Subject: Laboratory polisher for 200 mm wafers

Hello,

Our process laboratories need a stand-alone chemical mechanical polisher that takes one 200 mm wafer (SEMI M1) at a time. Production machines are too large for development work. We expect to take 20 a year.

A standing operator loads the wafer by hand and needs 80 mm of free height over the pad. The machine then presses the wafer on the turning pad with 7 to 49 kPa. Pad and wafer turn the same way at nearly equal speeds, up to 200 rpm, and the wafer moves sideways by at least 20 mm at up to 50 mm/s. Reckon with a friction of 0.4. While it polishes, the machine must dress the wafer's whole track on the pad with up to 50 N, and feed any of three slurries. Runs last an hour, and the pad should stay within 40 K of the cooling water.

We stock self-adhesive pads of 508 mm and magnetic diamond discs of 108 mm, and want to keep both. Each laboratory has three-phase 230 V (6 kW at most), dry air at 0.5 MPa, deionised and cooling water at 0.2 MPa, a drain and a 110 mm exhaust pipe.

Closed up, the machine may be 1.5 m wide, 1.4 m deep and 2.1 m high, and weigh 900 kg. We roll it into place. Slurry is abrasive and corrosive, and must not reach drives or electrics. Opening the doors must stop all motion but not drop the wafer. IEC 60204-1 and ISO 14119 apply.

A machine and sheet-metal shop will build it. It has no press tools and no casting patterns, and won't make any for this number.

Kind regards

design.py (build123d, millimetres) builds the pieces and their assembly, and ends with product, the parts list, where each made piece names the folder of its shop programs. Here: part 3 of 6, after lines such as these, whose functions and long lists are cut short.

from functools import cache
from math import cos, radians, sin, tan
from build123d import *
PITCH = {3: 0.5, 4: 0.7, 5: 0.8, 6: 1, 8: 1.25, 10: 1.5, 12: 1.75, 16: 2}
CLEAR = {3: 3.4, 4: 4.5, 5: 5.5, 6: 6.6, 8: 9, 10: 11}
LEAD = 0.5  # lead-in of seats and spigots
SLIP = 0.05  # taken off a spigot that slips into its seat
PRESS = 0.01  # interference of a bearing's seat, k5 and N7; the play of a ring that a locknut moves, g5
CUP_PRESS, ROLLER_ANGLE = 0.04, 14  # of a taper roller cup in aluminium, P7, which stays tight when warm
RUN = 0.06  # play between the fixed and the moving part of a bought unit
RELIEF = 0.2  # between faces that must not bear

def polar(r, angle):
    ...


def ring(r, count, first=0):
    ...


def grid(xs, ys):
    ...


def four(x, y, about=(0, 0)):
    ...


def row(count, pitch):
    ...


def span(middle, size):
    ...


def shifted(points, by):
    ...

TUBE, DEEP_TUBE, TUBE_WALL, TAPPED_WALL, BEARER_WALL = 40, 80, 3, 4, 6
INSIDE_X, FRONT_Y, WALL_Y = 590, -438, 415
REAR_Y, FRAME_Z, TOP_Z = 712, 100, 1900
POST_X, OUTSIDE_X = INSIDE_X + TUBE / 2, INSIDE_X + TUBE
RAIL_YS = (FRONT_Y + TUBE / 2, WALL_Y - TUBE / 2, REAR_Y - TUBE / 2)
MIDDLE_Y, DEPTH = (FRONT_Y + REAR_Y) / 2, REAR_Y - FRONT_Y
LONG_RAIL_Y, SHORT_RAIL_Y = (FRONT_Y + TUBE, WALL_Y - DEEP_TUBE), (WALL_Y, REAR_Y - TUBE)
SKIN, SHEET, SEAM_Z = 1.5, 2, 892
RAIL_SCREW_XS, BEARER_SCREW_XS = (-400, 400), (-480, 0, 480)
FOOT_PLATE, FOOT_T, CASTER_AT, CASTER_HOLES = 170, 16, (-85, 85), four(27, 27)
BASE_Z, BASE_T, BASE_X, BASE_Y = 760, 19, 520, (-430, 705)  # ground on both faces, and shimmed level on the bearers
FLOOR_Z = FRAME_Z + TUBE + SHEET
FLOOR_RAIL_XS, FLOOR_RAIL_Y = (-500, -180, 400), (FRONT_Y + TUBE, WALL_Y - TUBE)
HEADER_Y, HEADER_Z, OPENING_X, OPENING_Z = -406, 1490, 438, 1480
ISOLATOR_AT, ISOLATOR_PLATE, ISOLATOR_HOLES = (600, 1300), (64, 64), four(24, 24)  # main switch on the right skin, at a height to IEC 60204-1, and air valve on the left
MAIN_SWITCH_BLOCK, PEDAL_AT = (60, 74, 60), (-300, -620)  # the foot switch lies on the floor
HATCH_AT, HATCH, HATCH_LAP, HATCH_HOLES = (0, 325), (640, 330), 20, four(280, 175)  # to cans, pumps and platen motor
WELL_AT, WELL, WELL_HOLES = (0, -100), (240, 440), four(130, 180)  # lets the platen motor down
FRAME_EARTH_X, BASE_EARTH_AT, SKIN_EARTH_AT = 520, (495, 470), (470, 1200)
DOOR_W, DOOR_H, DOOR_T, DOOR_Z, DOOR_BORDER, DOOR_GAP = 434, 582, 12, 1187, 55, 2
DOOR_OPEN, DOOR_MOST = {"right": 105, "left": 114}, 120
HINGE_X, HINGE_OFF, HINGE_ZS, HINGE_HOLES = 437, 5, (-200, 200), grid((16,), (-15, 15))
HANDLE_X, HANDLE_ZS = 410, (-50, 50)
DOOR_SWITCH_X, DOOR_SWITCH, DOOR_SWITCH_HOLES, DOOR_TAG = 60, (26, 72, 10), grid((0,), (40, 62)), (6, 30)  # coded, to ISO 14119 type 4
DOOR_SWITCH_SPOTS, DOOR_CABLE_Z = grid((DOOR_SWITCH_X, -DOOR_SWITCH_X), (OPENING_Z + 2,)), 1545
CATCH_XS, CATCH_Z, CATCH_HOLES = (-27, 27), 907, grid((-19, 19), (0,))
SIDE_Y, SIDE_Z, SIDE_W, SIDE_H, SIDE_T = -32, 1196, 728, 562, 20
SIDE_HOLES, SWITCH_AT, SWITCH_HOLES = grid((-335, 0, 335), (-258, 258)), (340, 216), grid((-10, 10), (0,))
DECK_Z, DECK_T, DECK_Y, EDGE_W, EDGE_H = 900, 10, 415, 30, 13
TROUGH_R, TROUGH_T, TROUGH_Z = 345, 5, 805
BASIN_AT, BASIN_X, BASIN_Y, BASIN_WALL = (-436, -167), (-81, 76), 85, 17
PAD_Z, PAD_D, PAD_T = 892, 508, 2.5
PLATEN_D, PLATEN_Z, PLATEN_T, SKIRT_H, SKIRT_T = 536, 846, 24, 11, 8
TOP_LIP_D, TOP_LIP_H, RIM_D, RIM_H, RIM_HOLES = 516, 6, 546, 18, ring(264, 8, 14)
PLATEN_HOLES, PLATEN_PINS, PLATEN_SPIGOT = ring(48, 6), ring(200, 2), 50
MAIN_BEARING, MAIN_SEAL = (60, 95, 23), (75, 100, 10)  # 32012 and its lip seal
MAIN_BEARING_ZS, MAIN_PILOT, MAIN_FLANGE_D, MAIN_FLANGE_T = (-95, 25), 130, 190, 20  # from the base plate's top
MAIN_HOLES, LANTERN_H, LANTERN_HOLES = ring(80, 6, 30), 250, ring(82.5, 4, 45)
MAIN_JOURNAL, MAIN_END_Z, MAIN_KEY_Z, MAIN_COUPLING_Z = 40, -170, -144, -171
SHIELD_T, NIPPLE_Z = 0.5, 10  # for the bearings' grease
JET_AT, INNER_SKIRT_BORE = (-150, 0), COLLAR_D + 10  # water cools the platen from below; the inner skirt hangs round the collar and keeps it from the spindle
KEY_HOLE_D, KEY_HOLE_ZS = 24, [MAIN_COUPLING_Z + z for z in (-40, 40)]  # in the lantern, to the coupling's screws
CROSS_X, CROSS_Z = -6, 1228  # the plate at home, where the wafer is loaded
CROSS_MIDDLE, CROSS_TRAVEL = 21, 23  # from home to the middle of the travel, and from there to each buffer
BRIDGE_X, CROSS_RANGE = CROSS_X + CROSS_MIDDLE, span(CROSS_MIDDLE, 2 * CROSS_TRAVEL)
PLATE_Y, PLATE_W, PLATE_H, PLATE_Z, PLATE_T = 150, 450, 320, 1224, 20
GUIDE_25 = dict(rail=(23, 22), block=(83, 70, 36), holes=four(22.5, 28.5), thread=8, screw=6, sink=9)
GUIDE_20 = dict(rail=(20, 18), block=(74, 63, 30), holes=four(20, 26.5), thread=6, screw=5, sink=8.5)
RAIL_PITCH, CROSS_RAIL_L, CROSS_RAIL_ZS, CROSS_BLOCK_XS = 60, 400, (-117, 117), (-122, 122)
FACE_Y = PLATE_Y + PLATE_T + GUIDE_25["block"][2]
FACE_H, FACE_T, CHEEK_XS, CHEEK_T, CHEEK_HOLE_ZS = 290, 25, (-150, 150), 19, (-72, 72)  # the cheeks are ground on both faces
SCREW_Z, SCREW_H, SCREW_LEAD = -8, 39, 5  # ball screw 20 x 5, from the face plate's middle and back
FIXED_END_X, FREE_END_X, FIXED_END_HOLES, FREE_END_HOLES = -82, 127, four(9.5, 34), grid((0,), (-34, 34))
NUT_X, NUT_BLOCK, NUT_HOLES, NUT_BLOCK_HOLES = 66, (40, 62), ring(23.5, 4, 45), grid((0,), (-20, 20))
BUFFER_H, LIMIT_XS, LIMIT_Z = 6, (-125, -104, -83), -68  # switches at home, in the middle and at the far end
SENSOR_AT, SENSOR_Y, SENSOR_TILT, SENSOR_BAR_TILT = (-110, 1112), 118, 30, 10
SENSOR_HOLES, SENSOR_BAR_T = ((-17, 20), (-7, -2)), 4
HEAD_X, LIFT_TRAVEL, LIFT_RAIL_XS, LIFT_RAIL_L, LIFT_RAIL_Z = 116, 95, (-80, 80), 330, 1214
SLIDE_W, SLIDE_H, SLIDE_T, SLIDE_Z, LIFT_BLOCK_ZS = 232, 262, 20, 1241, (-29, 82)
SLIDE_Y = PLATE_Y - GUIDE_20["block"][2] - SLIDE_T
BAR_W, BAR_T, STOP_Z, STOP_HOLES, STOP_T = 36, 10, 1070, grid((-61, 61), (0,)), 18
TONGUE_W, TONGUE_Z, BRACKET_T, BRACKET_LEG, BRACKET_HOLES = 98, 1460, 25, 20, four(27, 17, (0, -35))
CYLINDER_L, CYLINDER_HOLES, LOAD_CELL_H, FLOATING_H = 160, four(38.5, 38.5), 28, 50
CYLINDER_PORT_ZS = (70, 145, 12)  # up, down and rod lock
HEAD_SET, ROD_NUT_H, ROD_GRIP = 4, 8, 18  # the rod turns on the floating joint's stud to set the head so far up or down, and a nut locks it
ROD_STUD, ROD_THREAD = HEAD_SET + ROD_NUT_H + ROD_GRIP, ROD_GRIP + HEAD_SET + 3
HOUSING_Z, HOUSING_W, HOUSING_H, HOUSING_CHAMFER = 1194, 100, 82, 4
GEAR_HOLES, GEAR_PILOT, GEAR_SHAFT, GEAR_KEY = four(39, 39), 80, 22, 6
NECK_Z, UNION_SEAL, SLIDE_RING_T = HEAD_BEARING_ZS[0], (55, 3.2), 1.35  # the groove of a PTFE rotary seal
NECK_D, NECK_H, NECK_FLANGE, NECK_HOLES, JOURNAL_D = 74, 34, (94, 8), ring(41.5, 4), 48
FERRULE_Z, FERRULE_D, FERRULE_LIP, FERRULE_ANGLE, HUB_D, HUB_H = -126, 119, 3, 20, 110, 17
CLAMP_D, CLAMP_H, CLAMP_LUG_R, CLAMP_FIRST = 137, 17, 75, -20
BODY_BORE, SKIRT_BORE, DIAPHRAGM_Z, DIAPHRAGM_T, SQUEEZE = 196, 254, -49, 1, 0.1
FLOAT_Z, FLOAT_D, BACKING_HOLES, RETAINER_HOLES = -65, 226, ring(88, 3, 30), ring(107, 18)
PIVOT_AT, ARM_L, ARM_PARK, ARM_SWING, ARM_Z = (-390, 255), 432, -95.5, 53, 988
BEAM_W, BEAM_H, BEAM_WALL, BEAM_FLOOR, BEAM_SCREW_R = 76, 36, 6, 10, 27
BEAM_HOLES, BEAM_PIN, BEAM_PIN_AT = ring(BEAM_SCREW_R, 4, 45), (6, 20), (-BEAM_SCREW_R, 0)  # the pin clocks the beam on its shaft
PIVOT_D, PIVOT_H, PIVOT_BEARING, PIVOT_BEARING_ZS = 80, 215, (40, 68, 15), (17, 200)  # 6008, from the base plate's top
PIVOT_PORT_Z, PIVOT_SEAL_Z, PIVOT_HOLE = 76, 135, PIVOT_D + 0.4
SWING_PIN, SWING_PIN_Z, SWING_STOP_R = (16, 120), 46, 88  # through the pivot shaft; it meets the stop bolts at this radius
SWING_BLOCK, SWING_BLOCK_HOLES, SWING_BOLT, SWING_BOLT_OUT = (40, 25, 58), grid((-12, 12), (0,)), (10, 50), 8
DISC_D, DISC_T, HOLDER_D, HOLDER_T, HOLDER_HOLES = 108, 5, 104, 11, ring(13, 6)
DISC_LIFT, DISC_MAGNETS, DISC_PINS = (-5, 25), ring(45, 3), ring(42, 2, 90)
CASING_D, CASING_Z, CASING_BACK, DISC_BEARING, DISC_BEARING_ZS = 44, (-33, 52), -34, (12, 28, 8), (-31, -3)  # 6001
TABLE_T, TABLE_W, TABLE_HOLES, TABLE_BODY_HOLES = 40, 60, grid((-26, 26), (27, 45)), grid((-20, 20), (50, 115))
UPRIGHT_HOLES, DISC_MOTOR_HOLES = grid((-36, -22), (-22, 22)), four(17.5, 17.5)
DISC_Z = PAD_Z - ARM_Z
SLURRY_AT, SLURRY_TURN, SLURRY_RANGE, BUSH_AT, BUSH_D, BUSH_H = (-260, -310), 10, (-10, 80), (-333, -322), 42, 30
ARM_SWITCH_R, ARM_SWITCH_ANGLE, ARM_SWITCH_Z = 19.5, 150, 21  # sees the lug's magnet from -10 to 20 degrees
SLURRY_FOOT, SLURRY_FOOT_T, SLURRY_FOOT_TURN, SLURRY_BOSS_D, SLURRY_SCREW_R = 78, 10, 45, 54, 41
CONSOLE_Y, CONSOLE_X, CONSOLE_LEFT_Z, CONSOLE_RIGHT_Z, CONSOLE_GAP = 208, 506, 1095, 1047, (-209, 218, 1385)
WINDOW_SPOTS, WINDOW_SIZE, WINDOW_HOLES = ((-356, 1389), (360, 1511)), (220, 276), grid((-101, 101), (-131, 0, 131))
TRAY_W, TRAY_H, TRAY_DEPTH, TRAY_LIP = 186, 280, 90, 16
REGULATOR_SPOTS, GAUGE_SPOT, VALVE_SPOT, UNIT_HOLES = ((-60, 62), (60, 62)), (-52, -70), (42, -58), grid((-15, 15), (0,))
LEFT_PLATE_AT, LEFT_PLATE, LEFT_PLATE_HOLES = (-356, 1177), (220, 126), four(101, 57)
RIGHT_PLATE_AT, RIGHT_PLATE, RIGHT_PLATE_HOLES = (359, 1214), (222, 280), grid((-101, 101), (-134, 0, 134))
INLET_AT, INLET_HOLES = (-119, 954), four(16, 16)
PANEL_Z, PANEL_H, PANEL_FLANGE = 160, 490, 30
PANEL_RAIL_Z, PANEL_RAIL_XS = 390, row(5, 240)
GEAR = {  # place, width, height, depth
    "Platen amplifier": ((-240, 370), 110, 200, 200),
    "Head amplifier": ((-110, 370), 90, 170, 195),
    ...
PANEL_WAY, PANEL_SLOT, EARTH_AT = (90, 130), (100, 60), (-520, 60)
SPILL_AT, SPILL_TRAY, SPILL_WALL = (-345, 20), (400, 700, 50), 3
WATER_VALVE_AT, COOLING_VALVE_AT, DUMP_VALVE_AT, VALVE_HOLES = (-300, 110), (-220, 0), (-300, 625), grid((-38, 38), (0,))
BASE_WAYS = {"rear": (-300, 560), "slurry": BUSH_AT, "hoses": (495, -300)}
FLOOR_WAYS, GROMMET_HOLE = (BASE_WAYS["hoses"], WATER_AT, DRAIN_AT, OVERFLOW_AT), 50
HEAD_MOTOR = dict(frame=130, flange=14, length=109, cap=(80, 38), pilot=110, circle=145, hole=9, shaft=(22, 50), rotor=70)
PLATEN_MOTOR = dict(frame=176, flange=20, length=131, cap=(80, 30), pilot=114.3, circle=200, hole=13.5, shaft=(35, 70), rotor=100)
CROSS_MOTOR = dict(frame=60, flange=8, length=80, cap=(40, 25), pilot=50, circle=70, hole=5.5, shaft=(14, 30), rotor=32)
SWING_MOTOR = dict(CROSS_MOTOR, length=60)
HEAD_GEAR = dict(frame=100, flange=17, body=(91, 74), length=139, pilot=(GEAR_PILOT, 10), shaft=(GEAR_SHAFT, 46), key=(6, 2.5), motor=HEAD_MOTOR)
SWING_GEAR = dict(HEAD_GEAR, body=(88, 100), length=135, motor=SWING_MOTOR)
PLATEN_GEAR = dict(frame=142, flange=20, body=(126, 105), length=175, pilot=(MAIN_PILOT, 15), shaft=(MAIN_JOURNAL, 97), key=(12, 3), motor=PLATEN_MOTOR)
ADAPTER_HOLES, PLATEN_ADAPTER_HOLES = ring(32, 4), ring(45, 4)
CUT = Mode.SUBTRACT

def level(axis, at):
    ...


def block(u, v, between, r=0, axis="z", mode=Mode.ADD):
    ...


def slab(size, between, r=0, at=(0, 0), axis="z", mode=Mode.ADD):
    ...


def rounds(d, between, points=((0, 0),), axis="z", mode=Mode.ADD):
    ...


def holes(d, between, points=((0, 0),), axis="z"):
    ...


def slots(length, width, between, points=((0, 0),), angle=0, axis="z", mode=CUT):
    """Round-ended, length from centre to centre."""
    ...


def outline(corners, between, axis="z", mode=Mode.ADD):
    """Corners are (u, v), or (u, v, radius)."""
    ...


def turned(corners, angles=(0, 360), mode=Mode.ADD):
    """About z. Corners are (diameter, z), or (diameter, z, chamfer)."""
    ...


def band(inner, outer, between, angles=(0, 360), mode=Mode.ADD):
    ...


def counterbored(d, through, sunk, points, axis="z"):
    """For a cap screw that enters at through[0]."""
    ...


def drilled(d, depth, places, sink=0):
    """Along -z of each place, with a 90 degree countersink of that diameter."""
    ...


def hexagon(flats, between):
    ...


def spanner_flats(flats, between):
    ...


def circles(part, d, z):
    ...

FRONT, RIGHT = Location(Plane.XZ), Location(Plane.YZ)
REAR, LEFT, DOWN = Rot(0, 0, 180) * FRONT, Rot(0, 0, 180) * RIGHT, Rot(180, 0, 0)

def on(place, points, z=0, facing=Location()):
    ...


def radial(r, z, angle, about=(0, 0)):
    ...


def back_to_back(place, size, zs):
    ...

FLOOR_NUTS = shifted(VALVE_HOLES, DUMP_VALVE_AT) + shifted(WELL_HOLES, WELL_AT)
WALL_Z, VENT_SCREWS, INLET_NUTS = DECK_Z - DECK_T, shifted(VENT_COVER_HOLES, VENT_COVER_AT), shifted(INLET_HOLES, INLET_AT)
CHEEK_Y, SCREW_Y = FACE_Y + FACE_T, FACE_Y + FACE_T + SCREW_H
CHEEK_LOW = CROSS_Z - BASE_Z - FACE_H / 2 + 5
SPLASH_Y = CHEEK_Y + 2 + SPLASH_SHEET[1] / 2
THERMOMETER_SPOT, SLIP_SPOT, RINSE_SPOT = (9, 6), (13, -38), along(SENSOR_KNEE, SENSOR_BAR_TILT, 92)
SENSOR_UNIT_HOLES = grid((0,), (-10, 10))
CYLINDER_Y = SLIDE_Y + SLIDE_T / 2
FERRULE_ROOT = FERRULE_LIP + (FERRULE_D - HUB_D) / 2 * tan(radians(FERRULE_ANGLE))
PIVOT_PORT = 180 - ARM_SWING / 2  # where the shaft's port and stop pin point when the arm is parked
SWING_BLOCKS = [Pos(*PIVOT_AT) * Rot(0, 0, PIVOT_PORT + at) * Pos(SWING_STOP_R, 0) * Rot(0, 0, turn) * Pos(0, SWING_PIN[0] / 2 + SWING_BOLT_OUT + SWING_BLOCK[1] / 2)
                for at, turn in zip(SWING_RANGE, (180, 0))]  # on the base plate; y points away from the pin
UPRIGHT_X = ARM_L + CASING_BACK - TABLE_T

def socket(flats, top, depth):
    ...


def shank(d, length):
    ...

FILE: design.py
@cache
def make_o_ring(bore, cord):
    with BuildPart() as p:
        Torus((bore + cord) / 2, cord / 2)
    return p.part


@cache
def make_puck(d, low, high):
    with BuildPart() as p:
        rounds(d, (low, high))
    return p.part


@cache
def make_inner_ring(size):
    bore, outside, width = size
    race = (bore + outside) / 2
    with BuildPart() as p:
        turned([(bore, 0, 0.3), *raceway(race, width), (bore, width, 0.3)])
    return p.part


@cache
def make_outer_ring(size):
    bore, outside, width = size
    race = (bore + outside) / 2 + RUN
    with BuildPart() as p:
        turned([(outside, 0, 0.3), (outside, width, 0.3), *raceway(race, width)[::-1]])
    return p.part


def raceway(d, width):
    return [(d, 0), (d, width / 2 - 2), (d + 2, width / 2 - 1), (d + 2, width / 2 + 1), (d, width / 2 + 2), (d, width)]


def roller_path(d, width):
    """Wide at z = 0."""
    return [(d + 2, 0), (d + 2 - 2 * width * tan(radians(ROLLER_ANGLE)), width)]


@cache
def make_bearing_cone(size):
    """With its rollers."""
    bore, outside, width = size
    with BuildPart() as p:
        turned([(bore, 0, 0.3), *roller_path((bore + outside) / 2, width), (bore, width, 0.3)])
    return p.part


@cache
def make_bearing_cup(size):
    bore, outside, width = size
    with BuildPart() as p:
        turned([(outside, 0, 0.3), (outside, width, 0.3), *roller_path((bore + outside) / 2 + RUN, width)[::-1]])
    return p.part


@cache
def make_locknut(d, outside, high):
    """Bears with its face at z = 0."""
    with BuildPart() as p:
        turned([(d, 0), (max(outside - 8, d + 5), 0), (outside, 2), (outside, high), (d, high)])
        for angle in (0, 90, 180, 270):
            slots(4, 6, (0, high), [polar(outside / 2 + 2.5, angle)], angle)
    return p.part


@cache
def make_face_locknut(d, outside, high):
    """Bears with its face at z = 0. A pin tube turns it and a key locks it, both along the axis."""
    r = (d + outside) / 4
    with BuildPart() as p:
        turned([(d, 0), (max(outside - 8, d + 5), 0), (outside, 2), (outside, high), (d, high)])
        holes((outside - d) / 4, (high - 4, high), ring(r, 4))
        holes((outside - d) / 5, (high - 2, high), ring(r, 4, 45))
    return p.part


@cache
def make_grease_shield():
    bore, outside, _ = MAIN_BEARING
    with BuildPart() as p:
        turned([(bore, 0), (bore + 14, 0), (bore + 16, 0.3), (outside - 1, 0.3), (outside - 1, 0.3 + SHIELD_T), (bore + 16, 0.3 + SHIELD_T), (bore + 14, SHIELD_T), (bore, SHIELD_T)])
    return p.part


@cache
def make_rotary_seal():
    with BuildPart() as p:
        band(JOURNAL_D, JOURNAL_D + 2 * SLIDE_RING_T, span(0, UNION_SEAL[1] - RELIEF))
    return p.part


@cache
def make_grease_nipple():
    with BuildPart() as p:
        hexagon(7, (0, 3))
        turned([(0, -5), (6, -5, LEAD), (6, 3), (4.5, 5), (4.5, 7), (6.5, 8), (4, 11), (0, 11)])
    return p.part


@cache
def make_deck_seal():
    """Fills the slots beside the deck, and closes it against the back wall."""
    with BuildPart() as p:
        block((-INSIDE_X, INSIDE_X), (DECK_Y - 3, DECK_Y), (EDGE_H, EDGE_H + 3))
        for side in (-1, 1):
            block(span(side * (INSIDE_X - 0.5), 1), (-DECK_Y + 2, DECK_Y), (0, EDGE_H))
    return p.part


@cache
def make_key():
    with BuildPart() as p:
        slots(28, 12, (0, 8), angle=90, mode=Mode.ADD)
    return p.part


@cache
def make_coupling(outside, length, bores, key=0):
    """Two clamp hubs with a flexing middle; the first bore is at z = 0."""
    with BuildPart() as p:
        rounds(outside, (0, length))
        band(0.86 * outside, outside, (0.4 * length, 0.6 * length), mode=CUT)
        holes(bores[0], (0, length / 2))
        holes(bores[1], (length / 2, length))
        if key:
            block((0, bores[0] / 2 + 3.3), span(0, key), (0, length), mode=CUT)
    return p.part


@cache
def make_shoulder_screw():
    with BuildPart() as p:
        turned([(0, 8), (18, 8, 0.8), (18, 0), (12, 0), (12, -30), (10, -30), *shank(10, 46)])
        socket(6, 8, 4.5)
    return p.part


# ---------------------------------------------------------------- Motors and gearboxes; each shaft points to -z

def motor_holes(motor):
    return ring(motor["circle"] / 2, 4, 45)


def stator(motor):
    frame, flange, length, (cap, cap_h), hole = (motor[k] for k in ("frame", "flange", "length", "cap", "hole"))
    with BuildPart() as p:
        slab((frame, frame), (0, length), frame / 20)
        for x, y in motor_holes(motor):
            slab((4 * hole, 4 * hole), (flange, length), hole, (x + hole * x / abs(x), y + hole * y / abs(y)), mode=CUT)
        slab((cap, cap), (length, length + cap_h), cap / 8)
        rounds(motor["pilot"] - SLIP, (-3, 0))
        holes(hole, (0, flange), motor_holes(motor))
        holes(motor["rotor"] + 1, (flange + 4, length - 14))
        holes(motor["shaft"][0] + RUN, (-3, length - 2))
    return p.part


def rotor(motor):
    d, reach = motor["shaft"]
    with BuildPart() as p:
        rounds(d, (-reach, motor["length"] - 3))
        rounds(motor["rotor"], (motor["flange"] + 4.1, motor["length"] - 14.1))
    return p.part


POWER_SOCKET, ENCODER_SOCKET = (-92, 78), (-52, 124)  # x and z on the head motor

@cache
def make_head_motor():
    half, length, cap = HEAD_MOTOR["frame"] / 2, HEAD_MOTOR["length"], HEAD_MOTOR["cap"][0]
    with BuildPart() as p:
        add(stator(HEAD_MOTOR))
        block((POWER_SOCKET[0], -half), (-18, 18), span(POWER_SOCKET[1], 36), 2)
        rounds(28, (POWER_SOCKET[0] - 10, POWER_SOCKET[0]), [(0, POWER_SOCKET[1])], "x")
        rounds(16, (ENCODER_SOCKET[0] - 8, -38), [(0, ENCODER_SOCKET[1])], "x")
        for z in (HEAD_MOTOR["flange"] + 1, length - 9):  # seams of the end shields
            for side in (-1, 1):
                block((-half, half), span(side * half, 1.6), span(z, 1), mode=CUT)
        rounds(9, (length, length + 6), four(56, 34) + four(34, 56))
        slab((cap + 10, cap + 10), (length, length + 5), 12)  # foot of the encoder cap, with its screws
        rounds(5, (length + 5, length + 8), four(cap / 2 + 2, 26))
        rounds(6, (-20, 20), grid((-half - 9,), span(POWER_SOCKET[1], 22)), "y")  # screws of the terminal box
        rounds(4, (POWER_SOCKET[0] - 2, POWER_SOCKET[0]), four(14.5, 14.5, (0, POWER_SOCKET[1])), "x")  # screws of the socket
        rounds(6, (-half - 2.5, -half), [(35, HEAD_MOTOR["flange"] / 2)], "y")  # earth screw
        for x, side in grid((-28, 28), (-1, 1)):  # flutes of the stator
            block(span(x, 12), span(side * half, 4), (HEAD_MOTOR["flange"] + 2, length - 35), mode=CUT)
    return p.part


def sockets(motor):
    """Mouths of the power and the encoder plug, on the motor's -y side."""
    return [(0, -motor["frame"] / 2 - 22, z) for z in (motor["length"] - 22, motor["length"] + motor["cap"][1] / 2)]


@cache
def make_motor(which):
    motor = MOTORS[which]
    with BuildPart() as p:
        add(stator(motor))
        for (x, y, z), root in zip(sockets(motor), (motor["frame"], motor["cap"][0])):
            rounds(motor["cap"][1] - 8, (y, -root / 2), [(x, z)], "y")
    return p.part


@cache
def make_rotor(which):
    return rotor(MOTORS[which])


MOTORS = {"platen": PLATEN_MOTOR, "head": HEAD_MOTOR, "oscillation": CROSS_MOTOR, "swing": SWING_MOTOR}
GEARS = {"platen": PLATEN_GEAR, "head": HEAD_GEAR, "swing": SWING_GEAR}


@cache
def make_elbow_plug(thread, nut, straight, rise):
    """Screws on along z, and leads its cable up along y."""
    d = 0.72 * nut
    with BuildPart() as p:
        turned([(0, 0), (nut, 0, 1), (nut, 0.42 * straight, 1), (d, 0.42 * straight), (d, 0.55 * straight), (nut, 0.55 * straight, 1), (nut, 0.95 * straight, 1), (d, 0.95 * straight), (d, straight), (0, straight)])
        with BuildSketch(level("z", straight)) as s:
            Circle(d / 2)
        revolve(s.sketch, Axis((0, 0.7 * d, straight), (-1, 0, 0)), 90)
        rounds(d, (0.7 * d, rise), [(0, straight + 0.7 * d)], "y")
        rounds(0.88 * nut, (rise - 0.3 * nut, rise), [(0, straight + 0.7 * d)], "y")
        holes(thread, (0, 0.36 * thread + 3))
    return p.part


def adapter_top(gear):
    """The square that takes the motor."""
    motor, top = gear["motor"], gear["length"]
    d = max(size for size in PITCH if size < motor["hole"])
    slab((motor["frame"], motor["frame"]), (top - 32, top), motor["frame"] / 20)
    holes(motor["pilot"], (top - 4, top))
    holes(d, (top - 20, top), motor_holes(motor))


def hub_d(gear):
    return gear["motor"]["shaft"][0] + 16


@cache
def make_gearbox(which):
    gear = GEARS[which]
    (d, top), (pilot, pilot_h), flange = gear["body"], gear["pilot"], gear["flange"]
    with BuildPart() as p:
        slab((gear["frame"],) * 2, (0, flange))
        chamfer(p.edges().filter_by(Axis.Z), HOUSING_CHAMFER)
        rounds(pilot - SLIP, (-pilot_h, 0))
        if which == "head":
            turned([(0, flange), (d, flange), (d, top - 17), (d + 5, top - 15), (d + 5, top), (0, top)])
            fillet(circles(p, d, flange), 3.5)
            counterbored(6, (flange, 0), 9, GEAR_HOLES)
            holes(5, (top - 11, top), ADAPTER_HOLES)
        elif which == "platen":
            rounds(d, (flange, top))
            holes(CLEAR[10], (0, flange), LANTERN_HOLES)
            holes(8, (top - 14, top), PLATEN_ADAPTER_HOLES)
        else:
            rounds(d, (flange, top))
            rounds(gear["motor"]["frame"] - 4, (top, gear["length"] - 30))
            adapter_top(gear)
            holes(6, (0, flange), GEAR_HOLES)
        holes(gear["shaft"][0] + RUN, (-pilot_h, flange + 4))
        holes(0.6 * d + 1, (flange + 3, top - 12))
        holes(hub_d(gear) + RUN, (top - 13, gear["length"]))
    return p.part


@cache
def make_gear_output(which):
    gear = GEARS[which]
    (d, top), (shaft, reach), (key, proud) = gear["body"], gear["shaft"], gear["key"]
    with BuildPart() as p:
        turned([(0, -reach), (shaft, -reach, 1), (shaft, gear["flange"] + 3.1), (0.6 * d, gear["flange"] + 3.1), (0.6 * d, top - 12.1), (0, top - 12.1)])
        block((0, shaft / 2 + proud), span(0, key), (2 - reach, -0.45 * reach))
    return p.part


@cache
def make_gear_input(which):
    gear = GEARS[which]
    (d, reach), top = gear["motor"]["shaft"], gear["length"]
    with BuildPart() as p:
        rounds(hub_d(gear), (gear["body"][1] - 11.5, top - 6))
        holes(d, (top - reach - 2, top))
    return p.part


@cache
def make_motor_adapter():
    foot, top = HEAD_GEAR["body"][1], HEAD_GEAR["length"]
    with BuildPart() as p:
        turned([(0, foot), (96, foot), (103, foot + 4), (103, foot + 12), (84, foot + 14), (84, top - 30), (0, top - 30)])
        adapter_top(HEAD_GEAR)
        holes(75, (foot + 8, top))
        holes(hub_d(HEAD_GEAR) + 2, (foot, top))
        holes(CLEAR[5], (foot, foot + 8), ADAPTER_HOLES)
    return p.part


@cache
def make_platen_adapter():
    (d, foot), top = PLATEN_GEAR["body"], PLATEN_GEAR["length"]
    with BuildPart() as p:
        rounds(d, (foot, top - 30))
        adapter_top(PLATEN_GEAR)
        holes(110, (foot + 10, top))
        holes(hub_d(PLATEN_GEAR) + 2, (foot, top))
        holes(CLEAR[8], (foot, foot + 10), PLATEN_ADAPTER_HOLES)
    return p.part


@cache
def make_disc_motor():
    with BuildPart() as p:
        slab((42, 42), (0, 5), 2)
        turned([(0, -2), (DISC_BEARING[1] - SLIP, -2), (DISC_BEARING[1] - SLIP, 0), (40, 0), (40, 34), (42, 34), (42, 72, 1), (0, 72)])
        holes(CLEAR[3], (0, 5), DISC_MOTOR_HOLES)
        holes(8 + RUN, (-2, 10))
        holes(26, (8, 20))
    return p.part


@cache
def make_disc_motor_shaft():
    with BuildPart() as p:
        turned([(0, -17), (8, -17, LEAD), (8, 8.1), (25, 8.1), (25, 19.9), (0, 19.9)])
    return p.part


# ---------------------------------------------------------------- Guides, ball screw and cylinders

def rail_section(guide, play=0):
    w, h = guide["rail"][0] / 2 + play, guide["rail"][1]
    half = [(w, 0), (w, 0.35 * h - play / 2), (w - 3, 0.45 * h), (w - 3, 0.62 * h - play), (w, 0.75 * h - play), (w, h + play)]
    return half + [(-y, z) for y, z in reversed(half)]


GUIDES = {25: GUIDE_25, 20: GUIDE_20}


@cache
def make_rail(size, length, count):
    guide = GUIDES[size]
    with BuildPart() as p:
        outline(rail_section(guide), span(0, length), "x")
        counterbored(guide["screw"], (guide["rail"][1], 0), guide["sink"], grid(row(count, RAIL_PITCH), (0,)))
    return p.part


@cache
def make_guide_block(size):
    guide = GUIDES[size]
    length, width, high = guide["block"]
    with BuildPart() as p:
        slab((length, 0.7 * width), (4.5, high - 1))
        slab((0.72 * length, width), (high - 15, high))
        outline(rail_section(guide, 0.04), span(0, length), "x", CUT)
        holes(guide["thread"], (high - 14, high), guide["holes"])
    return p.part


FIXED_END, FREE_END = span(FIXED_END_X, 35), span(FREE_END_X, 23)


@cache
def make_ball_screw():
    with BuildPart() as p:
        turned([(0, -127), (12, -127, LEAD), (12, -112), (17, -112), (17, FIXED_END[1]), (20, FIXED_END[1]), (20, FREE_END[0]), (17 + PRESS, FREE_END[0]), (17 + PRESS, FREE_END[1] - 1, LEAD), (0, FREE_END[1] - 1)])
    return p.part


@cache
def make_ball_nut():
    with BuildPart() as p:
        turned([(20 + RUN, -10), (58, -10), (58, 0), (36 - SLIP, 0), (36 - SLIP, 40, LEAD), (20 + RUN, 40)])
        holes(CLEAR[6], (-10, 0), NUT_HOLES)
    return p.part


@cache
def make_screw_support(length, screws):
    with BuildPart() as p:
        outline([(-SCREW_H, -43), (30 - SCREW_H, -43), (30 - SCREW_H, -25), (25, -25), (25, 25), (30 - SCREW_H, 25), (30 - SCREW_H, 43), (-SCREW_H, 43)], span(0, length))
        holes(26 + RUN, span(0, length))
        holes(CLEAR[8], (-SCREW_H, 0), [(y, z) for z, y in screws], "x")
    return p.part


@cache
def make_lift_cylinder():
    with BuildPart() as p:
        slab((TONGUE_W, TONGUE_W), (0, CYLINDER_L), 6)
        holes(80 + RUN, (120 - LIFT_TRAVEL, 145))
        holes(25 + RUN, (0, 145))
        counterbored(10, (CYLINDER_L, 0), 5, CYLINDER_HOLES)
        rounds(14, (-TONGUE_W / 2 - 18, -TONGUE_W / 2), grid((0,), CYLINDER_PORT_ZS), "x")  # speed controllers
    return p.part


ROD_END = SLIDE_Z + SLIDE_H / 2 + LOAD_CELL_H + FLOATING_H + HEAD_SET + ROD_NUT_H - TONGUE_Z - BRACKET_T


@cache
def make_lift_piston():
    with BuildPart() as p:
        turned([(16, ROD_END), (25, ROD_END, 1), (25, 120), (80, 120), (80, 145), (0, 145), (0, ROD_END + ROD_THREAD), (16, ROD_END + ROD_THREAD)])
        spanner_flats(22, (ROD_END, ROD_END + 10))
    return p.part


@cache
def make_load_cell():
    h = LOAD_CELL_H
    with BuildPart() as p:
        turned([(0, h + 12), (12, h + 12, LEAD), (12, h), (32, h, 2), (32, 0, 2), (12, 0), *shank(12, 16)])
    return p.part


@cache
def make_floating_joint():
    h = FLOATING_H
    with BuildPart() as p:
        turned([(0, h + ROD_STUD), (16, h + ROD_STUD, 1), (16, h), (24, h), (24, h - 10), (34, h - 10, 2), (34, 14, 2), (22, 14), (22, 0), (12, 0), (12, 15), (0, 15)])
        spanner_flats(21, (h - 10, h))
    return p.part


TABLE_RAIL_Z = (40, 80)


def table_rail(play, between):
    slab((8 + 2 * play, 24 + 2 * play), between, at=(20, 0), mode=CUT if play else Mode.ADD)
    block((20, TABLE_T - 10), span(0, 12 + 2 * play), between, mode=CUT if play else Mode.ADD)


@cache
def make_table_body():
    with BuildPart() as p:
        block((0, TABLE_T - 10.2), span(0, TABLE_W), (22, 125))
        table_rail(0.03, (TABLE_RAIL_Z[0] + DISC_LIFT[0], TABLE_RAIL_Z[1] + DISC_LIFT[1]))
        holes(5, (0, 12), TABLE_BODY_HOLES, "x")
    return p.part


@cache
def make_table():
    with BuildPart() as p:
        block((TABLE_T - 10, TABLE_T), span(0, TABLE_W), (17, 117))
        table_rail(0, TABLE_RAIL_Z)
        holes(4, (TABLE_T - 10, TABLE_T), TABLE_HOLES, "x")
    return p.part


# ---------------------------------------------------------------- Other bought pieces

@cache
def make_clamp_segment():
    """A third of the V clamp, with a plain lug at its start and a tapped one at its end."""
    h, gap = CLAMP_H / 2, 1
    with BuildPart() as p:
        rounds(CLAMP_D, (-h, h))
        for angle, side in ((0, 1), (120, -1)):
            with Locations(Rot(0, 0, angle)):
                with Locations((CLAMP_LUG_R - 3, side * (gap + 5), 0)):
                    Box(20, 10, CLAMP_H - 2)
        outline(shifted([(0, 0), (CLAMP_D, 0), polar(2 * CLAMP_D, 60), polar(CLAMP_D, 120)], polar(gap / sin(radians(60)), 60)), (-h, h), mode=Mode.INTERSECT)
        slope = tan(radians(FERRULE_ANGLE))
        tip, mouth = FERRULE_LIP - slope, FERRULE_ROOT - slope
        turned([(0, -h), (HUB_D + 2, -h), (HUB_D + 2, -mouth), (FERRULE_D + 2, -tip), (FERRULE_D + 2, tip), (HUB_D + 2, mouth), (HUB_D + 2, h), (0, h)], mode=CUT)
        drilled(CLEAR[5], 11, [Pos(CLAMP_LUG_R, gap + 10, 0) * REAR])
        drilled(5, 11, [Rot(0, 0, 120) * Pos(CLAMP_LUG_R, -gap, 0) * REAR])
    return p.part


@cache
def make_diamond_disc():
    with BuildPart() as p:
        rounds(DISC_D, (0, DISC_T))
        rounds(4, (DISC_T, DISC_T + 4), DISC_PINS)
    return p.part


@cache
def make_air_fitting():
    with BuildPart() as p:
        turned([(2.5, -5), (5, -5), (5, 0), (8, 0), (8, 14), (9, 14), (9, 17), (2.5, 17)])
    return p.part


@cache
def make_rinse_nozzle():
    with BuildPart() as p:
        rounds(10, (0, BEAM_FLOOR))
        hexagon(14, (-6, 0))
        with Locations(Pos(0, 0, -9) * Rot(0, 0, 14) * Rot(0, -47, 0)):
            for k in range(4):
                with Locations((0, 0, -14 * k)):
                    Sphere(8 - k / 2, rotation=(0, 90, 0))
            Cylinder(4, 60, align=(Align.CENTER, Align.CENTER, Align.MAX))
            with Locations((0, 0, -60)):
                Cylinder(2, 16, mode=CUT)
    return p.part


@cache
def make_proximity_switch(d, length):
    """The sensing face is at z = 0."""
    with BuildPart() as p:
        turned([(0, 0), (d, 0), (d, length), (d - 2, length), (d - 2, length + 16), (0, length + 16)])
    return p.part


@cache
def make_door_switch():
    """Reads through its lower end, at y = 0."""
    width, length, t = DOOR_SWITCH
    with BuildPart() as p:
        block(span(0, width), (0, length), (0, t), 2)
        holes(4, (0, t - 2), DOOR_SWITCH_HOLES)
    return p.part


@cache
def make_sensor(width, length, depth):
    with BuildPart() as p:
        slab((width, length), (0, depth), 2)
        rounds(width / 2, (-length / 2 - 2, -length / 2), [(0, depth / 2)], "y")
        rounds(4, (depth, depth + 1))  # lamp
        counterbored(3, (depth, 0), 3, SENSOR_UNIT_HOLES)
    return p.part


@cache
def make_pad_probe():
    with BuildPart() as p:
        block((-33, 8), (-14, 14), (-14, 0), 2)
        rounds(13, (0, 8), [(-21, -2)])
        holes(3, (-10, 0), SENSOR_UNIT_HOLES)
    return p.part


@cache
def make_panel_meter(bezel, cut, depth, proud, displays=(), buttons=()):
    """Sits on z = 0; two barbs catch behind the 2 mm plate."""
    with BuildPart() as p:
        slab(bezel, (0, proud), 2)
        slab((cut[0] - 0.4, cut[1] - 0.4), (-depth, 0))
        for side in (-1, 1):
            outline([(side * (cut[0] / 2 - 1), -SHEET), (side * (cut[0] / 2 + 0.5), -SHEET), (side * (cut[0] / 2 - 1), -SHEET - 9)], span(0, cut[1] / 2), "y")
        for size, at in displays:
            slab(size, (proud - 1.5, proud), at=at, mode=CUT)
        if buttons:
            rounds(bezel[0] / 12, (proud, proud + 1.5), buttons)
    return p.part


@cache
def make_knob_valve(collar, knob):
    with BuildPart() as p:
        turned([(0, -50), (15, -50), (15, -14), (16, -14), (16, 0), (collar, 0), (collar, 7, 1), (knob - 8, 7), (knob - 8, 10), (knob, 10), (knob, 28, 2), (0, 28)])
        holes(3, (11, 28), ring(knob / 2 + 0.8, 12))
        holes(collar / 4, (2, 7), ring(0.58 * collar, 8))
    return p.part


def push_in_ports(ends, at):
    """A fitting at each end, with its nut and its release collar."""
    rounds(11, ends, [at], "x")
    for end, inward in zip(ends, (1, -1)):
        rounds(13, (end, end + 2 * inward), [at], "x")
        rounds(14, (end + 8 * inward, end + 12 * inward), [at], "x")


@cache
def make_regulator():
    with BuildPart() as p:
        block((-24, 24), (-55, -15), (0, 50), 2)
        block((-26, 26), (-15, 52), (0, 52), 3)
        push_in_ports((-44, 44), (-38, 28))
        for x in (-17, 17):  # pockets beside the gauge port's rib
            slab((16, 18), (45, 50), 2, (x, -40), mode=CUT)
        holes(9, (46, 50), [(0, -40)])
        holes(3.5, (46, 50), [(-9, -24)])  # vent
        holes(4, (0, 10), UNIT_HOLES)
    return p.part


@cache
def make_gauge_regulator():
    dial = (-3, -24)
    with BuildPart() as p:
        block((-22, 22), (-14, 30), (0, 4), 3)
        slots(5, 5, (0, 4), grid((-15, 15), (24,)))
        block((-20, 20), (-42, -8), (0, 44), 3)
        rounds(30, (-8, 18), [(0, 24)], "y")
        rounds(5, (-8, -5), four(15, 15, (0, 24)), "y")  # screws of the bonnet
        rounds(24, (18, 48), [(0, 24)], "y")
        holes(3, (24, 48), shifted(ring(12.8, 12), (0, 24)), "y")
        push_in_ports((-32, 38), (-18, 24))
        rounds(37, (44, 62), [dial])
        holes(32, (60, 62), [dial])
        for angle in range(-45, 226, 27):  # ticks
            slots(2.5, 0.6, (59.7, 60), shifted([polar(13, angle)], dial), angle)
        rounds(5, (60, 61.5), [dial])
        slots(12, 1.2, (60, 61), shifted([polar(4, 150)], dial), 150, mode=Mode.ADD)  # needle
        holes(4, (0, 4), UNIT_HOLES)
    return p.part


@cache
def make_valve_block():
    with BuildPart() as p:
        block((-38, 42), (-22, -2), (0, 48))
        block((-32, 36), (-2, 28), (0, 40), 2)
        rounds(13, (-44, -22), grid((-20, 18), (30,)), "y")
        for y in (-42, -37, -32):  # ribs of the fittings
            rounds(15, span(y, 2), grid((-20, 18), (30,)), "y")
        for x in (-24, 8, 24):  # seams of end cap, pilot and coil
            block(span(x, 0.8), (-22, -2), (47, 48), mode=CUT)
        block((-32, 36), span(12, 0.8), (39, 40), mode=CUT)
        holes(4, (44, 48), [(-12, -17)])
        holes(4, (36, 40), [(5, 22)])
        rounds(6, (40, 41.5), [(-15, 20), (-25, 6)])  # screw heads
        rounds(4, (48, 49.5), [(3, -12), (16, -17)])  # manual overrides
        holes(4, (0, 10), UNIT_HOLES)
    return p.part


@cache
def make_inlet_flange():
    with BuildPart() as p:
        slab((46, 46), (0, 3), 5)
        rounds(24, (3, 22))
        holes(14, (0, 22))
        holes(CLEAR[4], (0, 3), INLET_HOLES)
    return p.part


@cache
def make_fixed_leaf():
    open_door = shifted([polar(-s, DOOR_MOST) for s in (18, 8)], polar(HINGE_OFF, DOOR_MOST + 90))
    with BuildPart() as p:
        block((5.5, 25), (1, HINGE_OFF), (-25, 25))
        for between in ((-25, -10.1), (10.1, 25)):
            rounds(9, between)
            block((0, 6), (1, 4), between)
        rounds(4, (-11, 11))
        outline([(7, HINGE_OFF), (22, HINGE_OFF), (22, 0), *open_door], (25.5, 30))  # stops the door
        block((7, 22), (1, HINGE_OFF), (24, 26))
        holes(4, (1, HINGE_OFF), HINGE_HOLES, "y")
    return p.part


@cache
def make_moving_leaf():
    with BuildPart() as p:
        block((-25, -5.5), (1, HINGE_OFF), (-25, 25))
        rounds(9, (-10, 10))
        block((-6, 0), (1, 4), (-10, 10))
        holes(4 + RUN, (-10, 10))
        holes(CLEAR[4], (1, HINGE_OFF), [(-x, z) for x, z in HINGE_HOLES], "y")
    return p.part


@cache
def make_handle():
    with BuildPart() as p:
        outline([(-57, 0), (-57, 36, 14), (57, 36, 14), (57, 0), (43, 0), (43, 25, 5), (-43, 25, 5), (-43, 0)], (-7, 7), "x")
        holes(5, (0, 12), grid((0,), HANDLE_ZS))
    return p.part


@cache
def make_catch():
    with BuildPart() as p:
        block((-23, 23), (-5, 5), (0, 2), 2)
        block((-14, 14), (-5, 16), (0, 9), 2)
        holes(CLEAR[3], (0, 2), CATCH_HOLES)
    return p.part


@cache
def make_strike():
    with BuildPart() as p:
        slab((30, 18), (0, 1), 2)
    return p.part


@cache
def make_rinse_gun():
    with BuildPart() as p:
        turned([(0, -122), (10, -122), (16, -112), (16, -92), (11, -88), (22, -78), (22, 0), (32, 0), (32, 30, 4), (0, 30)])
        rounds(12, (0, -48), [(0, 16)], "y")
    return p.part


@cache
def make_levelling_foot():
    with BuildPart() as p:
        turned([(0, 0), (70, 0), (70, 8), (30, 22), (16, 22), (16, 125, 1), (0, 125)])
    return p.part


@cache
def make_post_plug():
    """Its ribs are drawn as they lie in the tube's bore."""
    bore = (TUBE - 2 * TAPPED_WALL, DEEP_TUBE - 2 * TAPPED_WALL)
    with BuildPart() as p:
        slab((TUBE, DEEP_TUBE), (-4, 0), TAPPED_WALL + 1)
        slab([size - 4 for size in bore], (0, 16), 1)
        for z in (4, 8, 12):
            slab(bore, span(z, 1.5), 1)
        slab([size - 8 for size in bore], (0, 16), 1, mode=CUT)
    return p.part


@cache
def make_lantern_plug():
    """Keeps fingers from the coupling; its ribs are drawn as they lie in the hole."""
    with BuildPart() as p:
        rounds(KEY_HOLE_D + 4, (0, 2))
        rounds(KEY_HOLE_D - 3, (-16, 0))
        for z in (-4, -8, -12):
            turned([(0, z), (KEY_HOLE_D, z), (KEY_HOLE_D, z - 1), (KEY_HOLE_D - 3, z - 3), (0, z - 3)])
        holes(KEY_HOLE_D - 7, (-16, 0))
    return p.part


@cache
def make_caster():
    with BuildPart() as p:
        slab((70, 70), (-3, 0), 5)
        rounds(52, (-14, -3))
        block((-17, 17), (-22, 22), (-56, -14))
        rounds(64, (-13, 13), [(0, -50)], "x")
        holes(CLEAR[6], (-3, 0), CASTER_HOLES)
    return p.part


DECK_POST_H = DECK_Z - DECK_T - BASE_Z


@cache
def make_deck_post():
    with BuildPart() as p:
        hexagon(14, (0, DECK_POST_H))
        rounds(6, (-12, 0))
        holes(6, (DECK_POST_H - 16, DECK_POST_H))
    return p.part


@cache
def make_switchgear(name):
    _, width, height, depth = GEAR[name]
    with BuildPart() as p:
        slab((min(width, 40), height + 28), (0, 2), 3)
        slab((width, height), (0, depth), 2)
        for side in (-1, 1):  # terminal steps
            block(span(0, width), span(side * height / 2, 24), (depth - 20, depth), mode=CUT)
        holes(CLEAR[4], (0, 2), grid((0,), (-height / 2 - 7, height / 2 + 7)))
    return p.part


@cache
def make_ring_lug():
    with BuildPart() as p:
        rounds(11, (0, 1))
        block((-2, 2), (-12, 0), (0, 1))
        rounds(5, (-20, -10), [(0, 2.8)], "y")
        holes(5.3, (0, 1))
    return p.part


@cache
def make_fan():
    with BuildPart() as p:
        slab((120, 120), (0, 25), 5)
        band(44, 114, (0, 22), mode=CUT)
        for angle in range(0, 360, 90):
            band(50, 114, (0, 25), (angle + 4, angle + 86), CUT)
        holes(4, (0, 25), four(52.5, 52.5))
    return p.part


@cache
def make_bulkhead(thread, flats, bore):
    with BuildPart() as p:
        hexagon(flats, (0, 6))
        turned([(0, -14), (thread, -14), (thread, 6), (flats - 2, 6), (flats - 2, 24, 3), (0, 24)])
        holes(bore, (-14, 24))
    return p.part


@cache
def make_cooling_jet():
    with BuildPart() as p:
        hexagon(22, (0, 6))
        turned([(8.2, -28), (14, -28), (14, -22), (16, -22), (16, 6), (14, 6), (14, 26, 3), (2.5, 26), (2.5, 18), (8.2, 12)])
        holes(8.2, (0, 6))
    return p.part


@cache
def make_stop_button():
    with BuildPart() as p:
        turned([(0, -45), (20, -45), (20, -14), (22, -14), (22, 0), (30, 0), (30, 10), (20, 10), (20, 18), (40, 20), (40, 30, 4), (0, 30)])
    return p.part


@cache
def make_push_button():
    with BuildPart() as p:
        turned([(0, -45), (20, -45), (20, -14), (22, -14), (22, 0), (30, 0), (30, 10, 1), (23, 10), (23, 12, 1), (0, 12)])
    return p.part


@cache
def make_foot_switch():
    with BuildPart() as p:
        outline([(-65, 0), (65, 0), (65, 38, 8), (-65, 22, 8)], (-42, 42), "x")
    return p.part


@cache
def make_solenoid_valve(coils=2):
    """Coils on a body with a foot."""
    with BuildPart() as p:
        slab((90, 40), (0, 3), 4)
        slab((62, 40), (3, 38), 2)
        for x in row(coils, 32):
            slab((28, 32), (38, 72), 4, (x, 0))
        holes(CLEAR[4], (0, 3), VALVE_HOLES)
    return p.part


@cache
def make_spill_tray():
    (*size, height), t = SPILL_TRAY, SPILL_WALL
    with BuildPart() as p:
        slab(size, (0, height), 20)
        slab([s - 2 * t for s in size], (t, height), 20 - t, mode=CUT)
    return p.part


@cache
def make_main_switch():
    *size, depth = MAIN_SWITCH_BLOCK
    with BuildPart() as p:
        slab(size, (-depth, 0), 3)
        holes(4, (-9, 0), ISOLATOR_HOLES)
        holes(6 + RELIEF, (-20, 0))
    return p.part


@cache
def make_main_switch_handle():
    with BuildPart() as p:
        slab(ISOLATOR_PLATE, (0, 4), 4)
        turned([(0, -18), (6, -18, LEAD), (6, 0), (52, 0), (52, 12, 2), (0, 12)])
        slab((14, 48), (12, 34), 5)
        holes(8, (-7, 7), [(14, 22)], "x")  # for a padlock
        holes(CLEAR[4], (0, 4), ISOLATOR_HOLES)
    return p.part


@cache
def make_shut_off_valve():
    with BuildPart() as p:
        slab(ISOLATOR_PLATE, (0, 6), 4)
        turned([(0, -50), (22, -50, 1), (22, 0), (40, 0), (40, 12, 2), (0, 12)])
        slab((14, 48), (12, 34), 5)
        holes(8, (-7, 7), [(14, 22)], "x")  # for a padlock
        holes(4, (0, 6), ISOLATOR_HOLES)
    return p.part


@cache
def make_pump():
    with BuildPart() as p:
        rounds(16, (0, 3), four(42, 60))
        slab((110, 150), (3, 113), 8)
        rounds(72, (-82, -75), [(0, 70)], "y")
    return p.part


@cache
def make_can():
    with BuildPart() as p:
        slab((190, 150), (0, 220), 25)
        slab((186, 146), (2, 218), 23, mode=CUT)
        rounds(56, (220, 245))
        holes(24, (216, 245))
    return p.part


# ---------------------------------------------------------------- Where the pieces lie

HERE = Location()
FLOOR, DECK, BASE, PLATEN = Pos(0, 0, FLOOR_Z), Pos(0, 0, DECK_Z), Pos(0, 0, BASE_Z), Pos(0, 0, PLATEN_Z)
CORNERS = [Pos(x * POST_X, y, 0) * Rot(0, 0, 90 * k) for k, (x, y) in enumerate(((1, RAIL_YS[0]), (1, RAIL_YS[2]), (-1, RAIL_YS[2]), (-1, RAIL_YS[0])))]
MIDDLE_POSTS = on(HERE, grid((POST_X, -POST_X), (WALL_Y - DEEP_TUBE / 2,)), FRAME_Z)
FRONT_SKIN, REAR_SKIN = Pos(0, FRONT_Y, 0) * FRONT, Pos(0, REAR_Y, 0) * REAR
SIDE_SKINS = (Pos(OUTSIDE_X, MIDDLE_Y, 0) * RIGHT, Pos(-OUTSIDE_X, MIDDLE_Y, 0) * LEFT)
SIDE_FRAMES = (Pos(OUTSIDE_X, SIDE_Y, SIDE_Z) * LEFT, Pos(-OUTSIDE_X, SIDE_Y, SIDE_Z) * RIGHT)
SWITCHES = [frame * Pos(side * SWITCH_AT[0], SWITCH_AT[1], SIDE_T) for frame, side in zip(SIDE_FRAMES, (-1, 1))]
HATCHES = (Pos(OUTSIDE_X, *HATCH_AT) * RIGHT, Pos(-OUTSIDE_X, *HATCH_AT) * LEFT)
WINDOW_SWITCHES = [at * Pos(0, -32, 12) * Rot(-90, 0, 0) for at in SWITCHES]
DOOR_SWITCHES = [Pos(x, FRONT_Y, z) * REAR for x, z in DOOR_SWITCH_SPOTS]
ANTENNA_WINDOW = FRONT_SKIN * Pos(0, OPENING_Z)
SHELF = SIDE_FRAMES[0] * Pos(*SWITCH_AT, SIDE_T)
HINGE_Y = FRONT_Y - SHEET - HINGE_OFF
JAMBS = {"right": Pos(HINGE_X, HINGE_Y, DOOR_Z), "left": Pos(-HINGE_X, HINGE_Y, DOOR_Z) * Rot(0, 180, 0)}
LEAVES = {side: at * Rot(0, 0, DOOR_OPEN[side]) for side, at in JAMBS.items()}
DOORS = {side: at * Pos(0, HINGE_OFF + DOOR_T, 0) * FRONT for side, at in LEAVES.items()}
CATCHES = [Pos(x, -DECK_Y, CATCH_Z) * FRONT for x in CATCH_XS]
WALL, WALL_BACK = Pos(0, WALL_Y, 0) * FRONT, Pos(0, WALL_Y, 0) * REAR
PANEL = WALL_BACK * Pos(0, PANEL_Z, 0)
EARTHS = [PANEL * Pos(*EARTH_AT, SHEET), Pos(FRAME_EARTH_X, WALL_Y, BASE_Z - BASE_T - DEEP_TUBE / 2) * REAR, BASE * Pos(*BASE_EARTH_AT, -BASE_T) * DOWN]
SKIN_EARTHS = [Pos(OUTSIDE_X, *SKIN_EARTH_AT) * LEFT, Pos(-OUTSIDE_X, *SKIN_EARTH_AT) * RIGHT]
BASIN = DECK * Pos(*BASIN_AT)
SPILL, WATER_VALVE, DUMP_VALVE = FLOOR * Pos(0, 0, SPILL_WALL), BASE * Pos(*WATER_VALVE_AT, -BASE_T) * DOWN, FLOOR * Pos(*DUMP_VALVE_AT)
JET, COOLING_VALVE = Pos(*JET_AT, TROUGH_Z), BASE * Pos(*COOLING_VALVE_AT, -BASE_T) * DOWN
MAIN_SWITCH, SHUT_OFF = Pos(OUTSIDE_X + SKIN, *ISOLATOR_AT) * RIGHT, Pos(-OUTSIDE_X - SKIN, *ISOLATOR_AT) * LEFT
SPLASH = Pos(BRIDGE_X, SPLASH_Y, BASE_Z + CHEEK_LOW)
CONSOLE = Pos(0, CONSOLE_Y, 0) * FRONT
LEFT_FACE, RIGHT_FACE = (CONSOLE * Pos(*at, SHEET) for at in (LEFT_PLATE_AT, RIGHT_PLATE_AT))
TRAYS = [CONSOLE * Pos(*at, -SHEET) * Rot(0, 0, turn) for at, turn in zip(WINDOW_SPOTS, (0, 180))]


def in_trays(spots):
    """Units stand upright in both trays, though the right tray is turned over."""
    return [CONSOLE * Pos(at[0] + way * x, at[1] + way * z, -SHEET - TRAY_DEPTH) for at, way in zip(WINDOW_SPOTS, (1, -1)) for x, z in spots]


LANTERN = BASE * Pos(0, 0, -BASE_T)
PLATEN_DRIVE = LANTERN * Pos(0, 0, -LANTERN_H) * DOWN
PLATEN_SERVO = PLATEN_DRIVE * Pos(0, 0, PLATEN_GEAR["length"])
FACE, PLATE = Pos(BRIDGE_X, FACE_Y, CROSS_Z) * FRONT, Pos(CROSS_X, PLATE_Y, CROSS_Z) * FRONT
SCREW = Pos(BRIDGE_X, SCREW_Y, CROSS_Z + SCREW_Z) * RIGHT
LIMITS = on(FACE, grid(LIMIT_XS, (LIMIT_Z,)))
NUT = SCREW * Pos(0, 0, NUT_X - CROSS_MIDDLE - NUT_BLOCK[0] / 2)
CROSS_SERVO = SCREW * Pos(0, 0, CHEEK_XS[0] - CHEEK_T / 2) * DOWN * Rot(0, 0, 90)
SENSORS = Pos(SENSOR_AT[0], SENSOR_Y, SENSOR_AT[1]) * FRONT
THERMOMETER, SLIP_SENSOR = (SENSORS * Pos(*at, SENSOR_BAR_T) * Rot(0, 0, SENSOR_TILT) for at in (THERMOMETER_SPOT, SLIP_SPOT))
PROBE = SENSORS * Pos(*RINSE_SPOT) * Rot(0, 0, SENSOR_BAR_TILT)
LIFT_RAILS = [Pos(HEAD_X + x, PLATE_Y, LIFT_RAIL_Z) * FRONT * Rot(0, 0, 90) for x in LIFT_RAIL_XS]

LIFT_STOP, SLIDE = Pos(HEAD_X, PLATE_Y, STOP_Z) * FRONT, Pos(HEAD_X, SLIDE_Y, SLIDE_Z) * FRONT
BRACKET = Pos(HEAD_X, CYLINDER_Y, TONGUE_Z)
BRACKET_FACE, CYLINDER = Pos(HEAD_X, PLATE_Y - BRACKET_LEG, TONGUE_Z) * FRONT, BRACKET * Pos(0, 0, BRACKET_T)
LOAD_CELL = Pos(HEAD_X, CYLINDER_Y, SLIDE_Z + SLIDE_H / 2)
HEAD = Pos(HEAD_X, 0, HOUSING_Z)
HEAD_SERVO, NECK, CARRIER = (HEAD * Pos(0, 0, z) for z in (HEAD_GEAR["length"], NECK_Z, FERRULE_Z))
CLAMPS = [CARRIER * Rot(0, 0, CLAMP_FIRST + 120 * k) for k in range(3)]
FLOAT, GIMBAL = CARRIER * Pos(0, 0, FLOAT_Z), CARRIER * Pos(0, 0, DIAPHRAGM_Z + DIAPHRAGM_T - SQUEEZE)
PIVOT = Pos(*PIVOT_AT, BASE_Z)
PIVOT_SHAFT, SWING_DRIVE = PIVOT * Rot(0, 0, PIVOT_PORT), PIVOT * Pos(0, 0, -BASE_T) * DOWN
SWING_SERVO, SWING_STOPS = SWING_DRIVE * Pos(0, 0, SWING_GEAR["length"]), [BASE * at for at in SWING_BLOCKS]
ARM = Pos(*PIVOT_AT, ARM_Z) * Rot(0, 0, ARM_PARK)
UPRIGHT, DISC = ARM * Pos(UPRIGHT_X, 0, 0), ARM * Pos(ARM_L, 0, 0)
HOLDER, DISC_SERVO = DISC * Pos(0, 0, DISC_Z + DISC_T), DISC * Pos(0, 0, CASING_Z[1])
SLURRY, SLURRY_STAND = (DECK * Pos(*SLURRY_AT) * Rot(0, 0, turn) for turn in (SLURRY_TURN, SLURRY_FOOT_TURN))
ARM_SWITCH = SLURRY_STAND * Pos(*polar(ARM_SWITCH_R, ARM_SWITCH_ANGLE), ARM_SWITCH_Z) * DOWN

AT = {
    # Frame
    "Corner post": [at * Pos(0, 0, FRAME_Z) for at in CORNERS],
    "Middle post": MIDDLE_POSTS,
    "Cross rail": [Pos(0, y, z) for y in RAIL_YS for z in (FRAME_Z + TUBE / 2, TOP_Z - TUBE / 2)],
    "Deck rail": [Pos(0, RAIL_YS[0], WALL_Z - TUBE / 2), Pos(0, RAIL_YS[1], WALL_Z - TUBE / 2), Pos(0, HEADER_Y, HEADER_Z)],
    "Panel rail": [Pos(0, RAIL_YS[1], PANEL_RAIL_Z)],
    "Bearer": on(HERE, grid((0,), RAIL_YS), BASE_Z - BASE_T - DEEP_TUBE / 2),
    "Long side rail": [Pos(x, LONG_RAIL_Y[0], z) for x in (POST_X, -POST_X) for z in (FRAME_Z + TUBE / 2, DECK_Z + EDGE_H - TUBE / 2, OPENING_Z + TUBE / 2, TOP_Z - TUBE / 2)],
    "Short side rail": [Pos(x, SHORT_RAIL_Y[0], z) for x in (POST_X, -POST_X) for z in (FRAME_Z + TUBE / 2, TOP_Z - TUBE / 2)],
    "Floor rail": [Pos(x, FLOOR_RAIL_Y[0], FRAME_Z + TUBE / 2) for x in FLOOR_RAIL_XS],
    "Foot plate": [at * Pos(0, 0, FRAME_Z - FOOT_T) for at in CORNERS],
    "Post plug": MIDDLE_POSTS,
    "Levelling foot": CORNERS,
    "Foot nut": [at * Pos(0, 0, FRAME_Z - FOOT_T) * DOWN for at in CORNERS],
    "Caster": [at * Pos(*CASTER_AT, FRAME_Z - FOOT_T) for at in CORNERS],
    "Caster screw": [s for at in CORNERS for s in on(at, shifted(CASTER_HOLES, CASTER_AT), FRAME_Z - FOOT_T - 3, DOWN)],
    "Floor pan": [Pos(0, 0, FLOOR_Z - SHEET)],
    "Floor screw": on(HERE, grid(RAIL_SCREW_XS, RAIL_YS), FLOOR_Z),
    "Floor clinch nut": on(FLOOR, FLOOR_NUTS, -SHEET, DOWN),
    "Well cover": on(FLOOR, [WELL_AT]),
    "Well screw": on(FLOOR, shifted(WELL_HOLES, WELL_AT), SKIN),
    "Floor grommet": on(HERE, FLOOR_WAYS, FLOOR_Z - SHEET),
    "Base plate": [BASE],
    "Base screw": on(BASE, grid(BEARER_SCREW_XS, RAIL_YS)),
    "Cable kerb": [BASE * Pos(*BASE_WAYS["rear"])],
    # Platen and its drive
    "Lantern": [LANTERN],
    "Lantern plug": [BASE * radial(MAIN_FLANGE_D / 2, z, -90) for z in KEY_HOLE_ZS],
    "Platen gearbox": [PLATEN_DRIVE],
    "Platen gear output": [PLATEN_DRIVE],
    "Platen gear input": [PLATEN_DRIVE],
    "Platen gearbox screw": on(PLATEN_DRIVE, LANTERN_HOLES, PLATEN_GEAR["flange"]),
    "Platen adapter": [PLATEN_DRIVE],
    "Platen adapter screw": on(PLATEN_DRIVE, PLATEN_ADAPTER_HOLES, PLATEN_GEAR["body"][1] + 10),
    "Platen motor": [PLATEN_SERVO],
    "Platen rotor": [PLATEN_SERVO],
    "Platen motor screw": on(PLATEN_SERVO, motor_holes(PLATEN_MOTOR), PLATEN_MOTOR["flange"]),
    "Platen coupling": [BASE * Pos(0, 0, MAIN_COUPLING_Z - 53.5)],
    "Platen housing": [BASE],
    "Platen housing screw": on(BASE, MAIN_HOLES, MAIN_FLANGE_T),
    "Platen bearing cup": back_to_back(BASE, MAIN_BEARING, MAIN_BEARING_ZS),
    "Platen bearing cone": back_to_back(BASE, MAIN_BEARING, MAIN_BEARING_ZS),
    "Platen seal": [BASE * Pos(0, 0, MAIN_BEARING_ZS[1] + MAIN_BEARING[2] + 2)],
    "Grease shield": [BASE * Pos(0, 0, MAIN_BEARING_ZS[0]) * DOWN],
    "Grease nipple": [BASE * radial(MAIN_FLANGE_D / 2, NIPPLE_Z, 0)],
    "Platen spindle": [BASE],
    "Platen locknut": [BASE * Pos(0, 0, MAIN_BEARING_ZS[0] - SHIELD_T) * DOWN],
    "Platen key": [radial(MAIN_JOURNAL / 2 - 5, BASE_Z + MAIN_KEY_Z, 0)],
    "Platen base": [PLATEN],
    "Platen screw": on(PLATEN, PLATEN_HOLES, PLATEN_T - 9),
    "Platen pin": on(PLATEN, PLATEN_PINS, PLATEN_T - 14),
    "Platen top": [PLATEN * Pos(0, 0, PLATEN_T)],
    "Platen rim": [PLATEN * Pos(0, 0, PLATEN_T + RELIEF)],
    "Rim screw": on(PLATEN, RIM_HOLES, PLATEN_T + RELIEF + RIM_H - 5),
    "Polishing pad": [Pos(0, 0, PAD_Z)],
    # Conditioner pivot
    "Pivot housing": [PIVOT],
    "Pivot outer ring": [PIVOT * Pos(0, 0, z) for z in PIVOT_BEARING_ZS],
    "Pivot inner ring": [PIVOT * Pos(0, 0, z) for z in PIVOT_BEARING_ZS],
    "Pivot shaft": [PIVOT_SHAFT],
    "Pivot locknut": [PIVOT * Pos(0, 0, PIVOT_BEARING_ZS[0]) * DOWN],
    "Swing stop pin": [PIVOT_SHAFT * radial(1 - PIVOT_BEARING[0] / 2, SWING_PIN_Z, 0)],
    "Swing stop": SWING_STOPS,
    "Swing stop screw": [s for at in SWING_STOPS for s in on(at, SWING_BLOCK_HOLES, -BASE_T, DOWN)],
    "Swing stop bolt": [at * Pos(0, SWING_BOLT[1] - SWING_BOLT_OUT - SWING_BLOCK[1] / 2, SWING_PIN_Z) * REAR for at in SWING_STOPS],
    "Swing stop nut": [at * Pos(0, SWING_BLOCK[1] / 2, SWING_PIN_Z) * REAR for at in SWING_STOPS],
    "Beam pin": on(ARM, [BEAM_PIN_AT], -BEAM_PIN[1] / 2),
    "Pivot seal": [PIVOT * Pos(0, 0, PIVOT_SEAL_Z)],
    "Swing gearbox": [SWING_DRIVE],
    "Swing gear output": [PIVOT_SHAFT * Pos(0, 0, -BASE_T) * DOWN],
    "Swing gear input": [SWING_DRIVE],
    "Pivot screw": on(PIVOT, GEAR_HOLES, 15),
